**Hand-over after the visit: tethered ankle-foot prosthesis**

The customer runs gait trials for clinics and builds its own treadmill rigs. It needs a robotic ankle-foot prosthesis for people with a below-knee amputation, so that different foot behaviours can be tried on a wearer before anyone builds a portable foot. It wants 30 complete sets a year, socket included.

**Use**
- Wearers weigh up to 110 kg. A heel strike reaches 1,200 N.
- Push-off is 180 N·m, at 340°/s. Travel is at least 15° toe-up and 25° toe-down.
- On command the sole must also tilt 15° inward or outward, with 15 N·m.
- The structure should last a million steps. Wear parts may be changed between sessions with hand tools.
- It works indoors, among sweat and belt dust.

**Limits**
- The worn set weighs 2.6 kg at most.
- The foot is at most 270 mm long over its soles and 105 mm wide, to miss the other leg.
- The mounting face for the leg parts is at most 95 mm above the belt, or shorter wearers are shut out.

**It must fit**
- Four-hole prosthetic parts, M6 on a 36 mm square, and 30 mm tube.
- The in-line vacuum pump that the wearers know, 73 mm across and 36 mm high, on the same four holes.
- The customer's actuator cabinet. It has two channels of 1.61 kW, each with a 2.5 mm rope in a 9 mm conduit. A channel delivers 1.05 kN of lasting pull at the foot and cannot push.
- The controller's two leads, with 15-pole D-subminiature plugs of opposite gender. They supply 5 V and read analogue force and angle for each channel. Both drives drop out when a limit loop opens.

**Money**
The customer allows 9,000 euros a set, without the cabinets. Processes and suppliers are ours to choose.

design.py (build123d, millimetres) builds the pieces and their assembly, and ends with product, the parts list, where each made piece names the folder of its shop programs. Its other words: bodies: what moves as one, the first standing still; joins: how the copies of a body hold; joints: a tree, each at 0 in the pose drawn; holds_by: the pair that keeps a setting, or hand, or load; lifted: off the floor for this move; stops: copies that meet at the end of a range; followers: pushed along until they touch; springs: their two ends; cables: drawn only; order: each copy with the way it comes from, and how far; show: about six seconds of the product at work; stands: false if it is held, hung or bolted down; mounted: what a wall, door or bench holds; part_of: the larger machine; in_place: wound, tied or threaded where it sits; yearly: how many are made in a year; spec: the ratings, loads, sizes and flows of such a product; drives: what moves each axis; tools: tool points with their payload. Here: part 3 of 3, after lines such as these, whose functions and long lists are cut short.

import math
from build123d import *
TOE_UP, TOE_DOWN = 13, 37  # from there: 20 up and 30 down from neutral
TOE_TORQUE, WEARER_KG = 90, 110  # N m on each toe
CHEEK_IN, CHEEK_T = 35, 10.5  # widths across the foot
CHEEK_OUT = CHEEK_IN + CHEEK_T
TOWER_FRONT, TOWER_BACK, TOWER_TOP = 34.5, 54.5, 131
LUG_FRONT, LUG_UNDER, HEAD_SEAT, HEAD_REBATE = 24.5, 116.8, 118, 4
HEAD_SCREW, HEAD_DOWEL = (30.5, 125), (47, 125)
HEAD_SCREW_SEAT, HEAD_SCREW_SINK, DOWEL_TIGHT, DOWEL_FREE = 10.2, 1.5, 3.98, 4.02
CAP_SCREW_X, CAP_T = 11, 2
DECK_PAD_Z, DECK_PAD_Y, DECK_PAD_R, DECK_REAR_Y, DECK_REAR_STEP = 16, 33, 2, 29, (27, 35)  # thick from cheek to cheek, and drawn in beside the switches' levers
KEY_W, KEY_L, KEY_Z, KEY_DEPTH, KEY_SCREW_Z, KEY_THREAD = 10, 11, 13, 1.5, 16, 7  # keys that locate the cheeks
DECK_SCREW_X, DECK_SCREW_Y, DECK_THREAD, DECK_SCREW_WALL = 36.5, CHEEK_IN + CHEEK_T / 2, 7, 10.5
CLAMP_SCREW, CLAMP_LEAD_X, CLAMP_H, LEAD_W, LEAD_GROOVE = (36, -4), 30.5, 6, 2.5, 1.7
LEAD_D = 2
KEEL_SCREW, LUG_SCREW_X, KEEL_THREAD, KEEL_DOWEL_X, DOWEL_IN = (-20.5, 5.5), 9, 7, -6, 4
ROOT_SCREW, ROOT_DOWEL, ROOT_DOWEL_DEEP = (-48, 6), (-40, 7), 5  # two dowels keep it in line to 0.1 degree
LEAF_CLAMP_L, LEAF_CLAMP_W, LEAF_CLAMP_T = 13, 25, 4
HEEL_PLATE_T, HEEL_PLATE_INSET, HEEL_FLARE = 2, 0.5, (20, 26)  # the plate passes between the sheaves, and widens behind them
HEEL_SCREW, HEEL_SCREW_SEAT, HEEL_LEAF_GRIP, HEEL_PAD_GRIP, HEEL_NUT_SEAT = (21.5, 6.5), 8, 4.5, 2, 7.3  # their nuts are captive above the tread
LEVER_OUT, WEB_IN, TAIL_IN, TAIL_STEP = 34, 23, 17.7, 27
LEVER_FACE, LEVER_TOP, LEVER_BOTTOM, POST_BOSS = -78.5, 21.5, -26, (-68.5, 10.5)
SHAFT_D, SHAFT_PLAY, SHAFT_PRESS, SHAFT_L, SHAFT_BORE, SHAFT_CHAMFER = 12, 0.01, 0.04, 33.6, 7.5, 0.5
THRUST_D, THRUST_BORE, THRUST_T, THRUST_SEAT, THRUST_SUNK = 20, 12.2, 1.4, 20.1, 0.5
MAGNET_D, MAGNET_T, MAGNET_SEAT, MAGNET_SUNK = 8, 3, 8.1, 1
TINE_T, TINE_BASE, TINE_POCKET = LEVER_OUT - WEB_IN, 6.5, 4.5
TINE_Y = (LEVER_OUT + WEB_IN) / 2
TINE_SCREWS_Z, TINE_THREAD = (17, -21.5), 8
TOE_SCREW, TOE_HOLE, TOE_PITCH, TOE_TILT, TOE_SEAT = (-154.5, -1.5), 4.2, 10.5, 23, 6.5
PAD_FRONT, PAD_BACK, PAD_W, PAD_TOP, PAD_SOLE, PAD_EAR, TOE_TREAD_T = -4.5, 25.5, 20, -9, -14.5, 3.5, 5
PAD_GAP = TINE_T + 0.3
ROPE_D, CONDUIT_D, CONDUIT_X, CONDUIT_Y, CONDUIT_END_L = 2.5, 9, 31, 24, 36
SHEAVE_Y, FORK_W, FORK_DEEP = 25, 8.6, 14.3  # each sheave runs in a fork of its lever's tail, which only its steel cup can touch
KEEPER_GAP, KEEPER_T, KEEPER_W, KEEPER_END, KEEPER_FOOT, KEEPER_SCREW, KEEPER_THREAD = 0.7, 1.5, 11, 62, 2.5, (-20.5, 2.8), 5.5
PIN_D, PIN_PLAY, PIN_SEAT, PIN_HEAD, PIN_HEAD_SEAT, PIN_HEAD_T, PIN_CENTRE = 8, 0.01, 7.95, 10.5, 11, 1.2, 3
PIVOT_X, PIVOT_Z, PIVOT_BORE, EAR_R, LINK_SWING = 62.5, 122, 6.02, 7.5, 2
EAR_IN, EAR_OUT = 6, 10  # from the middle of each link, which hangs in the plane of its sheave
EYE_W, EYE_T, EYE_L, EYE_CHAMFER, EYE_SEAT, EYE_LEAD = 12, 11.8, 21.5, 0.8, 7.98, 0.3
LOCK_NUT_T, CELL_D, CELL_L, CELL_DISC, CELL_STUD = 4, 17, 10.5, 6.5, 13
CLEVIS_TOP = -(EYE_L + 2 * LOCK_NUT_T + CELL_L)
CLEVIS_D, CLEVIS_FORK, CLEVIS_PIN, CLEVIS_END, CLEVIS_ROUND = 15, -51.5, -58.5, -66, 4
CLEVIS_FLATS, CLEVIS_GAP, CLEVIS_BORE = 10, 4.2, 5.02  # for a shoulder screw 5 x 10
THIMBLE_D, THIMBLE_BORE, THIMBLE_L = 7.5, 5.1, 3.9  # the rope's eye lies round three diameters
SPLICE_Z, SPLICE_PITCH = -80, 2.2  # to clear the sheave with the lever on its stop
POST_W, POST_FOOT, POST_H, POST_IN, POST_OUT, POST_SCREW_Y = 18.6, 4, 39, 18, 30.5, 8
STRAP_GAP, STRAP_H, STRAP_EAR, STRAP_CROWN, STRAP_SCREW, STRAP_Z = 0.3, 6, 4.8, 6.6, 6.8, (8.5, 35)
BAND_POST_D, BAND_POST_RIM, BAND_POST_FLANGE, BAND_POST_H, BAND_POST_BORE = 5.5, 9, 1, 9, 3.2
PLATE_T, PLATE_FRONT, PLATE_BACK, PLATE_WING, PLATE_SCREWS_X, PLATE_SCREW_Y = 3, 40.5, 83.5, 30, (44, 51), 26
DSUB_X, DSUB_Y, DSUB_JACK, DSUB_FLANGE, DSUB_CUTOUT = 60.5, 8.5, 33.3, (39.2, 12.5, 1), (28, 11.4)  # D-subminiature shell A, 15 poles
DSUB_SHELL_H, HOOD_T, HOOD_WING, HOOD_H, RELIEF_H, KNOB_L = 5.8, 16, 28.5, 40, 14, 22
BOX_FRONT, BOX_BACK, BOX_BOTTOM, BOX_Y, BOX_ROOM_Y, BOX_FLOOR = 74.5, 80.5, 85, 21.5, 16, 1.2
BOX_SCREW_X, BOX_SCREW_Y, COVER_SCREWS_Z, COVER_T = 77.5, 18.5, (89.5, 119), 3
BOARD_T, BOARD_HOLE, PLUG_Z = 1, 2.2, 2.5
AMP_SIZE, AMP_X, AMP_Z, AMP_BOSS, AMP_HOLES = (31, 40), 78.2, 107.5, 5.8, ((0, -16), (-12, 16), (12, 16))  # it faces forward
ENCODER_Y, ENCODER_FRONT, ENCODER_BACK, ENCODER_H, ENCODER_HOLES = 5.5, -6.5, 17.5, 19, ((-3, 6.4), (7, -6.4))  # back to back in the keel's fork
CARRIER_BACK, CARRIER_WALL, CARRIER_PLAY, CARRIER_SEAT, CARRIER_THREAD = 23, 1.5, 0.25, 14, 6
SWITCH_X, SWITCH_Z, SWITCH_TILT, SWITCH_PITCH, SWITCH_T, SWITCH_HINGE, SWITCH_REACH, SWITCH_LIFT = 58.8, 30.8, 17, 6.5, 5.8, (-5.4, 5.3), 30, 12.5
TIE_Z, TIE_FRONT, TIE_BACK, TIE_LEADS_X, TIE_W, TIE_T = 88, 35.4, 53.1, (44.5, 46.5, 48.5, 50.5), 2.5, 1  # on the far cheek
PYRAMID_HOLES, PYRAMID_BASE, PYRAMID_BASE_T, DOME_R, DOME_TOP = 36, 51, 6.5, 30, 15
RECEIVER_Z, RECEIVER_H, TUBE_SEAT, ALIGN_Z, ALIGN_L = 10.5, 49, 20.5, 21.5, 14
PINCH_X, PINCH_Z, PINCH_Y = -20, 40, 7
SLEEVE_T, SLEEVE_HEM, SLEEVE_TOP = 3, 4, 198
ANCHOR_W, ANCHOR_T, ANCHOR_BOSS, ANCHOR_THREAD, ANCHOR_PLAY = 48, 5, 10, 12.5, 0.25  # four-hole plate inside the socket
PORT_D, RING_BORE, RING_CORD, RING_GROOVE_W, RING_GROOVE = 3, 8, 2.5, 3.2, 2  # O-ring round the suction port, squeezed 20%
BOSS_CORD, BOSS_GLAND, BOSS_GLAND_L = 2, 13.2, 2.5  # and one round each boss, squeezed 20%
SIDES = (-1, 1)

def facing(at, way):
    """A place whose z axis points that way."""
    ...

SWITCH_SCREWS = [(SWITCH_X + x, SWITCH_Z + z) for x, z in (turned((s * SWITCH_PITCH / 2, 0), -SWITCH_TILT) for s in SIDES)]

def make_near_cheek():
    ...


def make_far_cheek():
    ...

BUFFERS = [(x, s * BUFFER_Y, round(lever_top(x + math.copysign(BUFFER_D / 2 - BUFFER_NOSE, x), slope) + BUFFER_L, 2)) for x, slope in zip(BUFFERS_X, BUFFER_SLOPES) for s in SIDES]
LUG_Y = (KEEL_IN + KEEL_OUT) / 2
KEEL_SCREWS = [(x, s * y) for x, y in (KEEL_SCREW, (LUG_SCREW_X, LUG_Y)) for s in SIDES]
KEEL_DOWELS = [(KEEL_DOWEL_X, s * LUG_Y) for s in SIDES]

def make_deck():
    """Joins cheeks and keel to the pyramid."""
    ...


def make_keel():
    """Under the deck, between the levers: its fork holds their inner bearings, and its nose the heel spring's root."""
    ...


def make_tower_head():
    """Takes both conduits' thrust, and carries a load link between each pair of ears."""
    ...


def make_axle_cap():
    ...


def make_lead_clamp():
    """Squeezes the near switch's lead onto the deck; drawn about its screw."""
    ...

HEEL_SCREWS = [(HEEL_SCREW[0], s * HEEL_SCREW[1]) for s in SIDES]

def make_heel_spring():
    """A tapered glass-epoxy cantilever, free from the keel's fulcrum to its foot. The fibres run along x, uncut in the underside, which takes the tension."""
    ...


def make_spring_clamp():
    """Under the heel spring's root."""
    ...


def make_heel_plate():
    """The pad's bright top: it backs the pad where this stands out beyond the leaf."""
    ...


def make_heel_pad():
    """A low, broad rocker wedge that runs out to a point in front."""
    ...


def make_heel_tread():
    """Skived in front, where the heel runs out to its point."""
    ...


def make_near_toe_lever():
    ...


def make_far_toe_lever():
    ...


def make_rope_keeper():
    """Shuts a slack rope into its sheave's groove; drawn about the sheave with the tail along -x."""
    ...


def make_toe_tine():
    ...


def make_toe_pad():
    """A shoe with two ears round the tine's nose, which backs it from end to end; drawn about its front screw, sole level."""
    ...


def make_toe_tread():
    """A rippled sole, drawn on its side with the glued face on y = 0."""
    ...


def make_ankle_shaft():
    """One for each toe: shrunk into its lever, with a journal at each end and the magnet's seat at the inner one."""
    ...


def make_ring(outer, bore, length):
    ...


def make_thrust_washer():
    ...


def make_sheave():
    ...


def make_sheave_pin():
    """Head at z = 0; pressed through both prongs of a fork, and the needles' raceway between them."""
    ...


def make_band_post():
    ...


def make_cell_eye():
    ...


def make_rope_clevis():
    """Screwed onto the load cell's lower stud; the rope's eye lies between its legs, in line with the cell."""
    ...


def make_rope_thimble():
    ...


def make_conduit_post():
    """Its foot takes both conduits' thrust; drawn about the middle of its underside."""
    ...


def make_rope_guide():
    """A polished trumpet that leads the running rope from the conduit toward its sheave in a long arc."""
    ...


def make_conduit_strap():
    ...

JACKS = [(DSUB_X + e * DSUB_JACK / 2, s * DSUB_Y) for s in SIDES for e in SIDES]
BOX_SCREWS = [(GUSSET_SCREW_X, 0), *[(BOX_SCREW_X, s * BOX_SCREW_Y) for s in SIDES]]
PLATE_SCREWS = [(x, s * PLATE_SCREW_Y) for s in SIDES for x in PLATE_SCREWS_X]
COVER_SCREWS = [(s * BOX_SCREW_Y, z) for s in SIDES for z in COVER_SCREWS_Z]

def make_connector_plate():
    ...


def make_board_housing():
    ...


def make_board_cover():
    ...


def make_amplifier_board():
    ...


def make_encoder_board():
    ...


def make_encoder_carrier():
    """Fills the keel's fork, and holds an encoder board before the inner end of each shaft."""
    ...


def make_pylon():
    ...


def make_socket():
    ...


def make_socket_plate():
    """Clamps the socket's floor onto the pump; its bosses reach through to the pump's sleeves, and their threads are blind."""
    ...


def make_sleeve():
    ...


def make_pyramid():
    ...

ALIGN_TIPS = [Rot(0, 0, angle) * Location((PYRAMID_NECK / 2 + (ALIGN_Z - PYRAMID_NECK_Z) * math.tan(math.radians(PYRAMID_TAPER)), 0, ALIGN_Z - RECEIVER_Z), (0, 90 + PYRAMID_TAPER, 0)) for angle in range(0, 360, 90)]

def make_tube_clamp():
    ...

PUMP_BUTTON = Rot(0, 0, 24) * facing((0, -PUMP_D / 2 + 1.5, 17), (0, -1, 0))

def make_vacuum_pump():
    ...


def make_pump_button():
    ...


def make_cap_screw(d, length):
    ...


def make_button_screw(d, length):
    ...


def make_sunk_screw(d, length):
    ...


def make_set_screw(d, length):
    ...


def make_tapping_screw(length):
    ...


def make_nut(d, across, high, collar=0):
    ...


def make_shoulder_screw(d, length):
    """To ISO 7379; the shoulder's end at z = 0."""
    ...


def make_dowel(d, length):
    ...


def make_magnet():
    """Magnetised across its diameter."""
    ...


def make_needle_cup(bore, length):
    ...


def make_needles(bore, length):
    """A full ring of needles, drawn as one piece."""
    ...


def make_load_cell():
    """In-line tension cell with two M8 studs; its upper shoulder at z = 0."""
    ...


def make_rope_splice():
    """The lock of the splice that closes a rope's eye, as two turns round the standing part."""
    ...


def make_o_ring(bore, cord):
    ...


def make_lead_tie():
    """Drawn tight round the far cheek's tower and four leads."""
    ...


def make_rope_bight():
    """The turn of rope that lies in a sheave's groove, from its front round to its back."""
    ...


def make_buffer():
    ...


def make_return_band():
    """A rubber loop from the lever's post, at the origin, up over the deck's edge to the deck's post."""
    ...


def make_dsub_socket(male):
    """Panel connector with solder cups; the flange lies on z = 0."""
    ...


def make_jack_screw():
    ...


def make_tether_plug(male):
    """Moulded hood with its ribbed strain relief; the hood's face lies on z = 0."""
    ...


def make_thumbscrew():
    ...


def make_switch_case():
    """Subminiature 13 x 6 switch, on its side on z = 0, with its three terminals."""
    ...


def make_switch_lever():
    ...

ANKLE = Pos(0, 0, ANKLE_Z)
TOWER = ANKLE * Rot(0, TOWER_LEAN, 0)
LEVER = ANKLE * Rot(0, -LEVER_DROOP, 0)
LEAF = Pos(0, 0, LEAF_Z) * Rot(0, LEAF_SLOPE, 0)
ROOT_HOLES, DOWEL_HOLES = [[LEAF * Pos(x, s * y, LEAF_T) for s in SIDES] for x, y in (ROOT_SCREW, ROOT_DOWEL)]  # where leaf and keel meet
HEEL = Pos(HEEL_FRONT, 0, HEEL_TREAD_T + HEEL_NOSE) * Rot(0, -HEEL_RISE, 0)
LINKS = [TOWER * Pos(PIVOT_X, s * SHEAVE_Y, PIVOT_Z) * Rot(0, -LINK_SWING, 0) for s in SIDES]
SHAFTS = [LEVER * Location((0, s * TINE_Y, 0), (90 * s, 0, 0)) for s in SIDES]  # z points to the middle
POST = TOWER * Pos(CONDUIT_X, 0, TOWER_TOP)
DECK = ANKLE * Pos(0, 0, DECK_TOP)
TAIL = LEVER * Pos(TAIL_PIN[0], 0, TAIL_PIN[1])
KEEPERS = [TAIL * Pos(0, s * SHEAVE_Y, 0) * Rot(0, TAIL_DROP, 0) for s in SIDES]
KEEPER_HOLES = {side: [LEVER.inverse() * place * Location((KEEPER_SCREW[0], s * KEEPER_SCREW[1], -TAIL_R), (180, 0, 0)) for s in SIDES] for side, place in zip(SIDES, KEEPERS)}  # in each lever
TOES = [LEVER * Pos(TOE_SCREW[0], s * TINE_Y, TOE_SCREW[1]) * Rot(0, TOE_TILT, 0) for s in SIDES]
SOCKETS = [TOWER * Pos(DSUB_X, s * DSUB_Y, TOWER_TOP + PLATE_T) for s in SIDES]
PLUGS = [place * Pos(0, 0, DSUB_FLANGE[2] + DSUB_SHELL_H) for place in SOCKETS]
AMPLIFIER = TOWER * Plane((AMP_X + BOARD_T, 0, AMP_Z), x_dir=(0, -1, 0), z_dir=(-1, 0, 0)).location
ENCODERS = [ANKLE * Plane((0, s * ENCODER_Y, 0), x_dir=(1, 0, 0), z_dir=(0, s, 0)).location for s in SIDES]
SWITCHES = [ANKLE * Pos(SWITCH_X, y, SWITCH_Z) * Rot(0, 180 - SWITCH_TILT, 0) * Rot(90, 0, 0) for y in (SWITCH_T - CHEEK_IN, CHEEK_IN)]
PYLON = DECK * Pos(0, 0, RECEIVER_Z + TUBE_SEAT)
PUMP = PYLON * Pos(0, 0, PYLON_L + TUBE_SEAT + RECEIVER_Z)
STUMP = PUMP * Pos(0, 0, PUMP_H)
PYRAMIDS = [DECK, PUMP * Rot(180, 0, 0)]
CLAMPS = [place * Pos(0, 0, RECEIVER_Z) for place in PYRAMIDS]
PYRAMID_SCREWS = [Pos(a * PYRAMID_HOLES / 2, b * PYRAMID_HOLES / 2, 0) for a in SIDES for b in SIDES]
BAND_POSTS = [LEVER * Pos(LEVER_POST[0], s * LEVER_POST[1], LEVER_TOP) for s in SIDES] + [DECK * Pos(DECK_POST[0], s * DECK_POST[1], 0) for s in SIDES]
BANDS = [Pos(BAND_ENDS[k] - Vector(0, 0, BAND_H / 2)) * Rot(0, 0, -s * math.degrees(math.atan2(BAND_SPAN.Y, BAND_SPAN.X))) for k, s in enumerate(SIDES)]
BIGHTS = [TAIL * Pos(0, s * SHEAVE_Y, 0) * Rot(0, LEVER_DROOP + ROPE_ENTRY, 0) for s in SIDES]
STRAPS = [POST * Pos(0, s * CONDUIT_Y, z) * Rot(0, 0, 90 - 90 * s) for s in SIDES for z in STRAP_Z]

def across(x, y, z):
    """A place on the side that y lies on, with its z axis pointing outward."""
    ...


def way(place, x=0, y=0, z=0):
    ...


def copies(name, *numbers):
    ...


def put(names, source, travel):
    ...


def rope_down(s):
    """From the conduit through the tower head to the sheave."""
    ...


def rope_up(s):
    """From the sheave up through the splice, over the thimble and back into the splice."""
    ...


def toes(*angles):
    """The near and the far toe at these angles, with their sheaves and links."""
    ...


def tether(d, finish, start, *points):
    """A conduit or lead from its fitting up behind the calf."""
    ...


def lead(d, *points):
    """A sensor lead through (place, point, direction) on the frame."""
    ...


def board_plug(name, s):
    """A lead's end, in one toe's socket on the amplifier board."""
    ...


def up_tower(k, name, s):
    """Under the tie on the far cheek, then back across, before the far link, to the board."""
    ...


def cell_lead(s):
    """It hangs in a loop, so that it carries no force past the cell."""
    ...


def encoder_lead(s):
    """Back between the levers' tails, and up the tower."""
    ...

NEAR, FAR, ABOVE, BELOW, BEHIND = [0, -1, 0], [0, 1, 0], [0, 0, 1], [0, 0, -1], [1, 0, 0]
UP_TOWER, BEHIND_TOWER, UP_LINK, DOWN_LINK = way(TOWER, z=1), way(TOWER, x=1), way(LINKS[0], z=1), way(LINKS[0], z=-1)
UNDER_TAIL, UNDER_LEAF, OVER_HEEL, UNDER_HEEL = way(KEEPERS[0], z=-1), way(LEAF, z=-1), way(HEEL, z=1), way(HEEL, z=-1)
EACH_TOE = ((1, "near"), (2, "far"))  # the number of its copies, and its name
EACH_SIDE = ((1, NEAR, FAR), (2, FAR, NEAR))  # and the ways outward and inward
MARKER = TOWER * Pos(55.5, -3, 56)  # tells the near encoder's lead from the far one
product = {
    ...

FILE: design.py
    # Supply: one rail, 5 V at 60 mA, from the controller cabinet through the near tether lead alone. Mains, both servo drives, contactor and both disable switches are in the cabinets.
    #   near tether lead -> near socket -> amplifier board J1: 5 V, ground, and the near toe's force, angle and limit with their returns
    #   far tether lead -> far inlet -> amplifier board J2: the far toe's force, angle and limit, and their return
    #   near and far load cell (350 ohm bridge, 14 mA) -> J11, J21 -> INA333, gain 400: 0.35 V unloaded, 3.6 V at full torque
    #   near and far encoder board (MT6701, 10 mA) -> J12, J22, filtered and passed on: 0.5 to 4.5 V from stop face to stop face
    #   near and far limit switch (normally closed) -> J13, J23
    # Interlock: each toe's LIMIT is fed from J1 through its load cell's supply and sense wires, a loop over its encoder board, and its switch. Both drives are cut when either falls:
    # when a switch opens or any lead is cut or unplugged. A single broken wire takes force or angle outside 0.2 to 4.7 V, which the controller takes as a fault too.
    "cables": [
        *[part for s in SIDES for part in (rope_down(s), rope_up(s))],
        tether(CONDUIT_D, "#22272c plastic", POST * Pos(0, -CONDUIT_Y, POST_FOOT + CONDUIT_END_L), ((103, -24, 264), (0.24, 0, 1)), ((115, -20, 330), (0.13, 0.07, 1)), ((121, -14, 406), (0.02, 0.07, 1)), ((119, -10, 471), (-0.06, 0.05, 1)), ((115, -8, 520), (-0.08, 0, 1))),
        tether(CONDUIT_D, "black plastic", POST * Pos(0, CONDUIT_Y, POST_FOOT + CONDUIT_END_L), ((105, 23, 264), (0.26, -0.04, 1)), ((116, 17, 330), (0.1, -0.12, 1)), ((120, 8, 406), (0.01, -0.1, 1)), ((118, 3, 471), (-0.06, -0.04, 1)), ((114, 2, 520), (-0.08, 0, 1))),
        tether(6, "#8a9492 plastic", PLUGS[0] * Pos(0, 0, HOOD_H + RELIEF_H), ((131, -8, 254), (0.2, 0, 1)), ((137, -6, 304), (0, 0.04, 1)), ((131, -2, 376), (-0.1, 0.04, 1)), ((127, 0, 453), (-0.04, 0, 1)), ((124, -1, 520), (-0.03, 0, 1))),
        tether(6, "#8a9492 plastic", PLUGS[1] * Pos(0, 0, HOOD_H + RELIEF_H), ((129, 12, 258), (0, 0.2, 1)), ((118, 30, 311), (-0.22, 0.2, 1)), ((106, 30, 379), (-0.07, -0.08, 1)), ((106, 20, 457), (0.04, -0.1, 1)), ((110, 14, 520), (0.07, -0.05, 1))),
        *[part for s in SIDES for part in (cell_lead(s), encoder_lead(s))],
        lead(LEAD_D, (SWITCHES[0], (0, -5, SWITCH_T / 2), (0.6, -1, 0)), (DECK, (44, -30.5, 13), (-1, 0.1, -0.5)), (DECK, (32, -22, 3), (-0.5, 1, -0.5)), *[(DECK, (CLAMP_LEAD_X, y, LEAD_GROOVE / 2), (0, 1, 0)) for y in (-10, 2)],
             (DECK, (39, 11, 6), (1, 0.2, 0.9)), (TOWER, (41, 13, 58), (0.5, 0.2, 1)), (TOWER, (TIE_LEADS_X[0], 22, 72), (0, 1, 0.8)), *up_tower(0, "switch", -1)),
        lead(LEAD_D, (SWITCHES[1], (0, -5, SWITCH_T / 2), (-1, -0.4, 0)), (TOWER, (TIE_LEADS_X[3], 32.5, 62), (0.5, 0, 1)), *up_tower(3, "switch", 1)),
        *[lead(1.5, (place, (9.7, 0, -6.5), (-0.3, 0, -1)), (TOWER, (68.2, s * DSUB_Y, 121.5), (-0.1, 0, -1)), board_plug("tether", s)) for s, place in zip(SIDES, SOCKETS)],
    ],
    "order": [
        {"put": ["Deck-1"]},
        put(copies("Stop buffer", 1, 2, 3, 4), BELOW, 15),
        {"group": "encoders", "steps": [{"put": ["Encoder carrier-1"]}, *[step for n, out, _ in EACH_SIDE for step in (put(f"Encoder board-{n}", out, 12), put(copies("Board screw", 2 * n + 2, 2 * n + 3), out, 15))]]},  # with their leads plugged in
        {"group": "keel", "steps": [{"put": ["Keel-1"]}, *[put([f"Ankle bearing cup-{n + 1}", f"Ankle bearing needles-{n + 1}"], out, 20) for n, out, _ in EACH_SIDE],
                                    put(copies("Keel dowel", 1, 2), ABOVE, 10), put(copies("Root dowel", 1, 2), UNDER_LEAF, 10), put("@encoders", BEHIND, 30), put("Carrier screw-1", BEHIND, 45)]},
        put("@keel", BELOW, 20),
        put(copies("Keel screw", 1, 2, 3, 4), ABOVE, 25),
        *[step for n, out, inward in EACH_SIDE for name in [EACH_TOE[n - 1][1]] for step in (
            {"group": f"{name} sheave", "steps": [{"put": [f"Sheave-{n}"]}, put([f"Sheave bearing cup-{n}", f"Sheave bearing needles-{n}"], out, 15)]},
            {"group": f"{name} lever", "steps": [
                {"put": [f"{name.title()} toe lever-1"]}, put(f"Ankle shaft-{n}", out, 30), put(f"Encoder magnet-{n}", inward, 10), put(f"@{name} sheave", way(LEVER, x=1), 25), put(f"Sheave pin-{n}", out, 25),
                put(f"Rope keeper-{n}", UNDER_TAIL, 15), put(copies("Keeper screw", 2 * n - 1, 2 * n), UNDER_TAIL, 15), put(f"Band post-{n}", way(LEVER, z=1), 15), put(f"Band screw-{n}", way(LEVER, z=1), 25),
                put(f"Thrust washer-{2 * n - 1}", out, 20), put(f"Thrust washer-{2 * n}", inward, 20)]},
            put(f"@{name} lever", out, 45),
            {"group": f"{name} side", "steps": [{"put": [f"{name.title()} cheek-1"]}, put([f"Ankle bearing cup-{3 * n - 2}", f"Ankle bearing needles-{3 * n - 2}"], out, 20), put(f"Head dowel-{n}", inward, 15),
                                                put([f"Limit switch case-{n}", f"Limit switch lever-{n}"], inward, 15), put(copies("Switch screw", 2 * n - 1, 2 * n), inward, 15)]})],
        put("@near side", NEAR, 30),
        put("Key screw-1", NEAR, 25),
        put(copies("Deck screw", 1, 2), ABOVE, 16),
        put("Tower head-1", FAR, 30),
        put("Head screw-1", NEAR, 25),
        put("@far side", FAR, 30),
        put(["Key screw-2", "Head screw-2"], FAR, 25),
        put(copies("Deck screw", 3, 4), ABOVE, 16),
        *[step for n, out, _ in EACH_SIDE for step in (put(f"Axle cap-{n}", out, 10), put(copies("Cap screw", 2 * n - 1, 2 * n), out, 15))],
        {"group": "heel", "steps": [{"put": ["Heel pad-1"]}, put(copies("Heel nut", 1, 2), UNDER_HEEL, 15), put("Heel tread-1", BELOW, 10), put("Heel plate-1", OVER_HEEL, 10), put("Heel spring-1", OVER_HEEL, 20),
                                    put(copies("Heel screw", 1, 2), OVER_HEEL, 25)]},
        {"put": ["@heel"], "path": [[5 * v for v in UNDER_LEAF], [0, 0, -45]]},
        put("Spring clamp-1", BELOW, 25),
        put(copies("Root screw", 1, 2), UNDER_LEAF, 35),
        put(copies("Toe tine", 1, 2), way(LEVER, x=-1), 15),
        put(copies("Tine screw", 1, 2, 3, 4), way(LEVER, x=-1), 16),
        put(copies("Toe pad", 1, 2), way(TOES[0], z=-1), 20),
        put(copies("Toe tread", 1, 2), way(TOES[0], z=-1), 10),
        *[step for pair, out, inward in (((1, 2), NEAR, FAR), ((3, 4), FAR, NEAR)) for step in (put(copies("Toe screw", *pair), out, 30), put(copies("Toe nut", *pair), inward, 10))],
        *[step for n, out, inward in EACH_SIDE for step in (
            {"group": f"cell {n}", "steps": [{"put": [f"Load cell-{n}"]}, put(f"Cell nut-{2 * n - 1}", UP_LINK, 20), put(f"Cell nut-{2 * n}", DOWN_LINK, 20)]},
            {"group": f"link {n}", "steps": [{"put": [f"Cell eye-{n}"]}, put(f"Eye bush-{n}", out, 15), put(f"@cell {n}", DOWN_LINK, 20), put(f"Rope clevis-{n}", DOWN_LINK, 20), put(f"Rope thimble-{n}", DOWN_LINK, 20),
                                             put(f"Clevis screw-{n}", out, 25), put(f"Clevis washer-{n}", inward, 12), put(f"Clevis nut-{n}", inward, 12)]},
            put(f"@link {n}", BEHIND_TOWER, 40), put(f"Pivot screw-{n}", out, 35), put(f"Pivot washer-{n}", inward, 11), put(f"Link nut-{n}", inward, 10))],
        put(copies("Rope guide", 1, 2), UP_TOWER, 20),
        put("Conduit post-1", UP_TOWER, 20),
        put(copies("Post screw", 1, 2), UP_TOWER, 50),
        {"group": "connectors", "steps": [{"put": ["Board housing-1"]}, put("Connector plate-1", UP_TOWER, 10), put(copies("Housing screw", 1, 2, 3), UP_TOWER, 15),
                                          put(["Tether socket-1", "Tether inlet-1"], UP_TOWER, 15), put(copies("Jack screw", 1, 2, 3, 4), UP_TOWER, 15)]},
        put("@connectors", UP_TOWER, 60),
        put(copies("Plate screw", 1, 2, 3, 4), UP_TOWER, 15),
        put("Lead clamp-1", ABOVE, 12),
        put("Clamp screw-1", ABOVE, 15),
        {"put": ["Lead marker-1"], "in_place": "threaded"},
        put("Amplifier board-1", BEHIND_TOWER, 15),  # with its eight leads plugged in through the housing's windows
        put(copies("Board screw", 1, 2, 3), BEHIND_TOWER, 15),
        put("Board cover-1", BEHIND_TOWER, 10),
        put(copies("Housing screw", 4, 5, 6, 7), BEHIND_TOWER, 15),
        {"put": ["Lead tie-1"], "in_place": "tied"},
        put("Pyramid-1", ABOVE, 20),
        put(copies("Pyramid screw", 1, 2, 3, 4), ABOVE, 25),
        put(copies("Band post", 3, 4), ABOVE, 15),
        put(copies("Band screw", 3, 4), ABOVE, 25),
        {"put": copies("Return band", 1, 2), "in_place": "opened"},  # stretched over their posts
        put(copies("Conduit end", 1, 2), UP_TOWER, 45),
        *[step for n, out in ((0, NEAR), (1, FAR)) for step in (put(copies("Conduit strap", 2 * n + 1, 2 * n + 2), out, 15), put(copies("Strap screw", *range(4 * n + 1, 4 * n + 5)), out, 15))],
        {"put": copies("Rope bight", 1, 2), "in_place": "wound"},
        {"put": copies("Rope splice", 1, 2), "in_place": "tied"},
        put(["Tether plug-1", "Tether coupler-1"], UP_TOWER, 20),
        put(copies("Thumbscrew", 1, 2, 3, 4), UP_TOWER, 40),
        put("Tube clamp-1", ABOVE, 30),
        *[put(f"Alignment screw-{n + 1}", way(CLAMPS[0] * tip, z=1), 20) for n, tip in enumerate(ALIGN_TIPS)],
        put("Pylon-1", ABOVE, 40),
        put("Tube clamp-2", ABOVE, 40),
        put("Pinch screw-1", NEAR, 20),
        put("Pinch screw-2", FAR, 20),
        {"group": "leg", "steps": [{"put": ["Socket-1"]}, put("Socket plate-1", ABOVE, SLEEVE_TOP), {"put": ["Sleeve-1"], "in_place": "opened"},  # rolled on
                                   put(["Port seal-1", *copies("Boss seal", 1, 2, 3, 4)], BELOW, 10),
                                   put(["Vacuum pump-1", "Pump button-1"], BELOW, 20), put("Pyramid-2", BELOW, 20), put(copies("Socket screw", 1, 2, 3, 4), BELOW, 60)]},
        put("@leg", ABOVE, 30),
        *[put(f"Alignment screw-{n + 5}", way(CLAMPS[1] * tip, z=1), 20) for n, tip in enumerate(ALIGN_TIPS)],
    ],
    "show": [{"move": toes(near, far), "seconds": seconds}
             for near, far, seconds in ((-14, -14, 0.6), (TOE_UP, TOE_UP, 1.1), (-TOE_DOWN, -TOE_DOWN, 0.9), (4, 4, 0.6), (-28, 8, 0.8), (8, -28, 1.4), (0, 0, 1.2))],
    "spec": {
        "grams": 2390,
        "volts": 5,
        "mates": [["Deck-1", f"holes {PYRAMID_HOLES}"]],
        "loads": [*[load for n, name in EACH_TOE for load in ({"joint": f"{name} toe", "newton_metres": TOE_TORQUE}, {"on": f"Toe tread-{n}", "newtons": 610, "way": ABOVE})], {"on": "Heel tread-1", "newtons": 1200, "way": ABOVE}],
    },
}

if __name__ == "__main__":
    tine, toe_pad, toe_tread, sheave, sheave_pin, washer, band_post = make_toe_tine(), make_toe_pad(), make_toe_tread(), make_sheave(), make_sheave_pin(), make_thrust_washer(), make_band_post()
    strap, pyramid, tube_clamp, band, keeper, dowel = make_conduit_strap(), make_pyramid(), make_tube_clamp(), make_return_band(), make_rope_keeper(), make_dowel(4, 10)
    jack, thumbscrew, splice, short_dowel = make_jack_screw(), make_thumbscrew(), make_rope_splice(), make_dowel(4, 8)
    m4x12, m5x12, lock_nut, m4_lock_nut = make_cap_screw(4, 12), make_cap_screw(5, 12), make_nut(5, 8, 4.7, 1.5), make_nut(4, 7, 3.2, 1.8)
    toe_half, head_x, head_z = PAD_GAP / 2 + PAD_EAR, *HEAD_SCREW
    bearings = [ANKLE * across(0, y, 0) for y in (-DECK_SCREW_Y, -LUG_Y, LUG_Y, DECK_SCREW_Y)]
    links, root = list(zip(LINKS, SIDES)), LEAF * Location((ROOT_SCREW[0], 0, 0), (180, 0, 0))
    assembly = Compound(children=[
        ANKLE * make_deck(),  # Deck-1
        ANKLE * make_near_cheek(),  # Near cheek-1
        ANKLE * make_far_cheek(),  # Far cheek-1
        TOWER * make_tower_head(),  # Tower head-1
        *[DECK * Pos(e * DECK_SCREW_X, s * DECK_SCREW_Y, 0) * m4x12 for s in SIDES for e in SIDES],  # Deck screw
        *[ANKLE * across(0, s * CHEEK_OUT, KEY_SCREW_Z) * make_button_screw(3, 16) for s in SIDES],  # Key screw
        *[TOWER * across(head_x, s * (CHEEK_OUT - HEAD_SCREW_SINK), head_z) * make_button_screw(5, 12) for s in SIDES],  # Head screw
        *[TOWER * across(HEAD_DOWEL[0], s * (CHEEK_IN + HEAD_REBATE - 6), HEAD_DOWEL[1]) * dowel for s in SIDES],  # Head dowel
        *[place * make_needle_cup(SHAFT_D, 10) for place in bearings],  # Ankle bearing cup
        *[place * make_needles(SHAFT_D, 10) for place in bearings],  # Ankle bearing needles
        *[ANKLE * Pos(*place) * make_buffer() for place in BUFFERS],  # Stop buffer
        *[ANKLE * across(0, s * CHEEK_OUT, 0) * make_axle_cap() for s in SIDES],  # Axle cap
        *[ANKLE * across(e * CAP_SCREW_X, s * (CHEEK_OUT + CAP_T), 0) * make_sunk_screw(2, 8) for s in SIDES for e in SIDES],  # Cap screw
        ANKLE * make_keel(),  # Keel-1
        *[DECK * Pos(x, y, 0) * make_sunk_screw(4, 16) for x, y in KEEL_SCREWS],  # Keel screw
        *[ANKLE * Pos(x, y, DECK_PAD_Z - DOWEL_IN) * short_dowel for x, y in KEEL_DOWELS],  # Keel dowel
        *[hole * Pos(0, 0, -DOWEL_IN) * short_dowel for hole in DOWEL_HOLES],  # Root dowel
        LEAF * make_heel_spring(),  # Heel spring-1
        root * make_spring_clamp(),  # Spring clamp-1
        *[root * Pos(0, s * ROOT_SCREW[1], LEAF_CLAMP_T) * make_sunk_screw(5, 25) for s in SIDES],  # Root screw
        HEEL * make_heel_plate(),  # Heel plate-1
        Location() * make_heel_pad(),  # Heel pad-1
        Location() * make_heel_tread(),  # Heel tread-1
        *[HEEL * Pos(x, y, HEEL_PLATE_T + HEEL_LEAF_GRIP) * m4x12 for x, y in HEEL_SCREWS],  # Heel screw
        *[HEEL * Location((x, y, -HEEL_PAD_GRIP), (180, 0, 30)) * make_nut(4, 7, 3.2) for x, y in HEEL_SCREWS],  # Heel nut
        LEVER * make_near_toe_lever(),  # Near toe lever-1
        LEVER * make_far_toe_lever(),  # Far toe lever-1
        *[place * make_ankle_shaft() for place in SHAFTS],  # Ankle shaft
        *[place * Pos(0, 0, e * (TINE_T / 2 - THRUST_SUNK + THRUST_T / 2) - THRUST_T / 2) * washer for place in SHAFTS for e in SIDES],  # Thrust washer
        *[LEVER * Pos(0, s * TINE_Y, 0) * tine for s in SIDES],  # Toe tine
        *[LEVER * Location((LEVER_FACE - TINE_BASE, s * TINE_Y, z), (0, -90, 0)) * make_cap_screw(5, 14) for s in SIDES for z in TINE_SCREWS_Z],  # Tine screw
        *[toe * toe_pad for toe in TOES],  # Toe pad
        *[toe * Location(((PAD_FRONT + PAD_BACK) / 2, PAD_W / 2, PAD_SOLE), (90, 0, 0)) * toe_tread for toe in TOES],  # Toe tread
        *[toe * across(x, s * toe_half, 0) * make_button_screw(4, 25) for toe, s in zip(TOES, SIDES) for x in (0, TOE_PITCH)],  # Toe screw
        *[toe * across(x, -s * toe_half, 0) * m4_lock_nut for toe, s in zip(TOES, SIDES) for x in (0, TOE_PITCH)],  # Toe nut
        *[TAIL * Location((0, s * LEVER_OUT, 0), (90 * s, 0, 0)) * sheave_pin for s in SIDES],  # Sheave pin
        *[TAIL * across(0, s * SHEAVE_Y, 0) * sheave for s in SIDES],  # Sheave
        *[TAIL * across(0, s * SHEAVE_Y, 0) * make_needle_cup(PIN_D, 8) for s in SIDES],  # Sheave bearing cup
        *[TAIL * across(0, s * SHEAVE_Y, 0) * make_needles(PIN_D, 8) for s in SIDES],  # Sheave bearing needles
        *[place * keeper for place in KEEPERS],  # Rope keeper
        *[LEVER * hole * Pos(0, 0, KEEPER_FOOT) * make_cap_screw(2.5, 8) for s in SIDES for hole in KEEPER_HOLES[s]],  # Keeper screw
        *[place * make_rope_bight() for place in BIGHTS],  # Rope bight
        *[place * band_post for place in BAND_POSTS],  # Band post
        *[place * Pos(0, 0, BAND_POST_H) * make_cap_screw(3, 16) for place in BAND_POSTS],  # Band screw
        *[place * band for place in BANDS],  # Return band
        *[link * make_cell_eye() for link in LINKS],  # Cell eye
        *[link * Location((0, -5, 0), (-90, 0, 0)) * make_ring(8, PIVOT_BORE, 10) for link in LINKS],  # Eye bush
        *[link * Pos(0, 0, -EYE_L - LOCK_NUT_T) * make_load_cell() for link in LINKS],  # Load cell
        *[link * Pos(0, 0, z) * make_nut(8, 13, LOCK_NUT_T) for link in LINKS for z in (-EYE_L - LOCK_NUT_T, CLEVIS_TOP)],  # Cell nut
        *[link * make_rope_clevis() for link in LINKS],  # Rope clevis

        *[link * Location((0, -THIMBLE_L / 2, CLEVIS_PIN), (-90, 0, 0)) * make_rope_thimble() for link in LINKS],  # Rope thimble
        *[link * facing((0, -s * CLEVIS_FLATS / 2, CLEVIS_PIN), (0, s, 0)) * make_shoulder_screw(5, CLEVIS_FLATS) for link, s in links],  # Clevis screw
        *[link * across(0, -s * CLEVIS_FLATS / 2, CLEVIS_PIN) * make_ring(9, 4.3, 0.8) for link, s in links],  # Clevis washer
        *[link * across(0, -s * (CLEVIS_FLATS / 2 + 0.8), CLEVIS_PIN) * m4_lock_nut for link, s in links],  # Clevis nut
        *[link * Pos(0, 0, SPLICE_Z) * splice for link in LINKS],  # Rope splice
        *[link * facing((0, -s * EAR_OUT, 0), (0, s, 0)) * make_shoulder_screw(6, 2 * EAR_OUT) for link, s in links],  # Pivot screw
        *[link * across(0, -s * EAR_OUT, 0) * make_ring(10, 5.3, 1) for link, s in links],  # Pivot washer
        *[link * across(0, -s * (EAR_OUT + 1), 0) * lock_nut for link, s in links],  # Link nut
        *[TOWER * Pos(CONDUIT_X, s * CONDUIT_Y, HEAD_SEAT) * make_rope_guide() for s in SIDES],  # Rope guide
        POST * make_conduit_post(),  # Conduit post-1
        *[POST * Pos(0, s * POST_SCREW_Y, POST_FOOT) * m4x12 for s in SIDES],  # Post screw
        *[POST * Pos(0, s * CONDUIT_Y, POST_FOOT) * make_ring(CONDUIT_D, ROPE_D + 0.5, CONDUIT_END_L) for s in SIDES],  # Conduit end
        *[place * strap for place in STRAPS],  # Conduit strap
        *[place * across(e * STRAP_SCREW, STRAP_EAR, 0) * make_cap_screw(2.5, 10) for place in STRAPS for e in SIDES],  # Strap screw
        TOWER * Pos(0, 0, TOWER_TOP) * make_connector_plate(),  # Connector plate-1
        *[TOWER * Pos(x, y, TOWER_TOP + PLATE_T) * make_cap_screw(3, 8) for x, y in PLATE_SCREWS],  # Plate screw
        SOCKETS[0] * make_dsub_socket(male=False),  # Tether socket-1
        SOCKETS[1] * make_dsub_socket(male=True),  # Tether inlet-1
        *[TOWER * Pos(x, y, TOWER_TOP + PLATE_T + DSUB_FLANGE[2]) * jack for x, y in JACKS],  # Jack screw
        PLUGS[0] * make_tether_plug(male=True),  # Tether plug-1
        PLUGS[1] * make_tether_plug(male=False),  # Tether coupler-1
        *[place * Pos(e * DSUB_JACK / 2, 0, HOOD_WING) * thumbscrew for place in PLUGS for e in SIDES],  # Thumbscrew
        TOWER * make_board_housing(),  # Board housing-1
        TOWER * Plane.YZ.offset(BOX_BACK).location * make_board_cover(),  # Board cover-1
        *[TOWER * Pos(x, y, TOWER_TOP + PLATE_T) * make_tapping_screw(9.5) for x, y in BOX_SCREWS],  # Housing screw
        *[TOWER * facing((BOX_BACK + COVER_T, y, z), (1, 0, 0)) * make_tapping_screw(9.5) for y, z in COVER_SCREWS],  # Housing screw
        AMPLIFIER * make_amplifier_board(),  # Amplifier board-1
        *[AMPLIFIER * Location((x, y, 0), (180, 0, 0)) * make_tapping_screw(6.5) for x, y in AMP_HOLES],  # Board screw
        *[place * Pos(0, 0, SHAFT_L / 2 - MAGNET_SUNK) * make_magnet() for place in SHAFTS],  # Encoder magnet
        ANKLE * make_encoder_carrier(),  # Encoder carrier-1
        ANKLE * facing((CARRIER_SEAT, 0, 0), (1, 0, 0)) * make_cap_screw(3, 30),  # Carrier screw-1
        *[place * make_encoder_board() for place in ENCODERS],  # Encoder board
        *[place * Pos(x, y, BOARD_T) * make_tapping_screw(6.5) for place in ENCODERS for x, y in ENCODER_HOLES],  # Board screw
        *[place * make_switch_case() for place in SWITCHES],  # Limit switch case
        *[place * make_switch_lever() for place in SWITCHES],  # Limit switch lever
        *[ANKLE * facing((x, s * (CHEEK_IN - SWITCH_T), z), (0, -s, 0)) * make_cap_screw(2, 8) for s in SIDES for x, z in SWITCH_SCREWS],  # Switch screw
        MARKER * Pos(0, 0, -2) * make_ring(4, LEAD_D, 4),  # Lead marker-1
        TOWER * Pos(0, 0, TIE_Z) * make_lead_tie(),  # Lead tie-1
        DECK * Pos(*CLAMP_SCREW, 0) * make_lead_clamp(),  # Lead clamp-1
        DECK * Pos(*CLAMP_SCREW, CLAMP_H) * make_cap_screw(3, 10),  # Clamp screw-1
        *[place * pyramid for place in PYRAMIDS],  # Pyramid
        *[PYRAMIDS[0] * hole * Pos(0, 0, PYRAMID_BASE_T) * make_sunk_screw(6, 16) for hole in PYRAMID_SCREWS],  # Pyramid screw
        *[place * tube_clamp for place in CLAMPS],  # Tube clamp
        *[place * tip * Pos(0, 0, ALIGN_L) * make_set_screw(8, ALIGN_L) for place in CLAMPS for tip in ALIGN_TIPS],  # Alignment screw
        *[place * across(PINCH_X, 2 - PINCH_Y, PINCH_Z) * m5x12 for place in CLAMPS],  # Pinch screw
        PYLON * make_pylon(),  # Pylon-1
        PUMP * make_vacuum_pump(),  # Vacuum pump-1
        PUMP * PUMP_BUTTON * make_pump_button(),  # Pump button-1
        *[PYRAMIDS[1] * hole * Pos(0, 0, PYRAMID_BASE_T) * make_sunk_screw(6, 55) for hole in PYRAMID_SCREWS],  # Socket screw
        STUMP * make_socket_plate(),  # Socket plate-1
        STUMP * Pos(0, 0, RING_GROOVE / 2) * make_o_ring(RING_BORE, RING_CORD),  # Port seal-1
        *[STUMP * hole * Pos(0, 0, BOSS_GLAND_L / 2) * make_o_ring(ANCHOR_BOSS, BOSS_CORD) for hole in PYRAMID_SCREWS],  # Boss seal
        STUMP * make_socket(),  # Socket-1
        STUMP * make_sleeve(),  # Sleeve-1
    ])
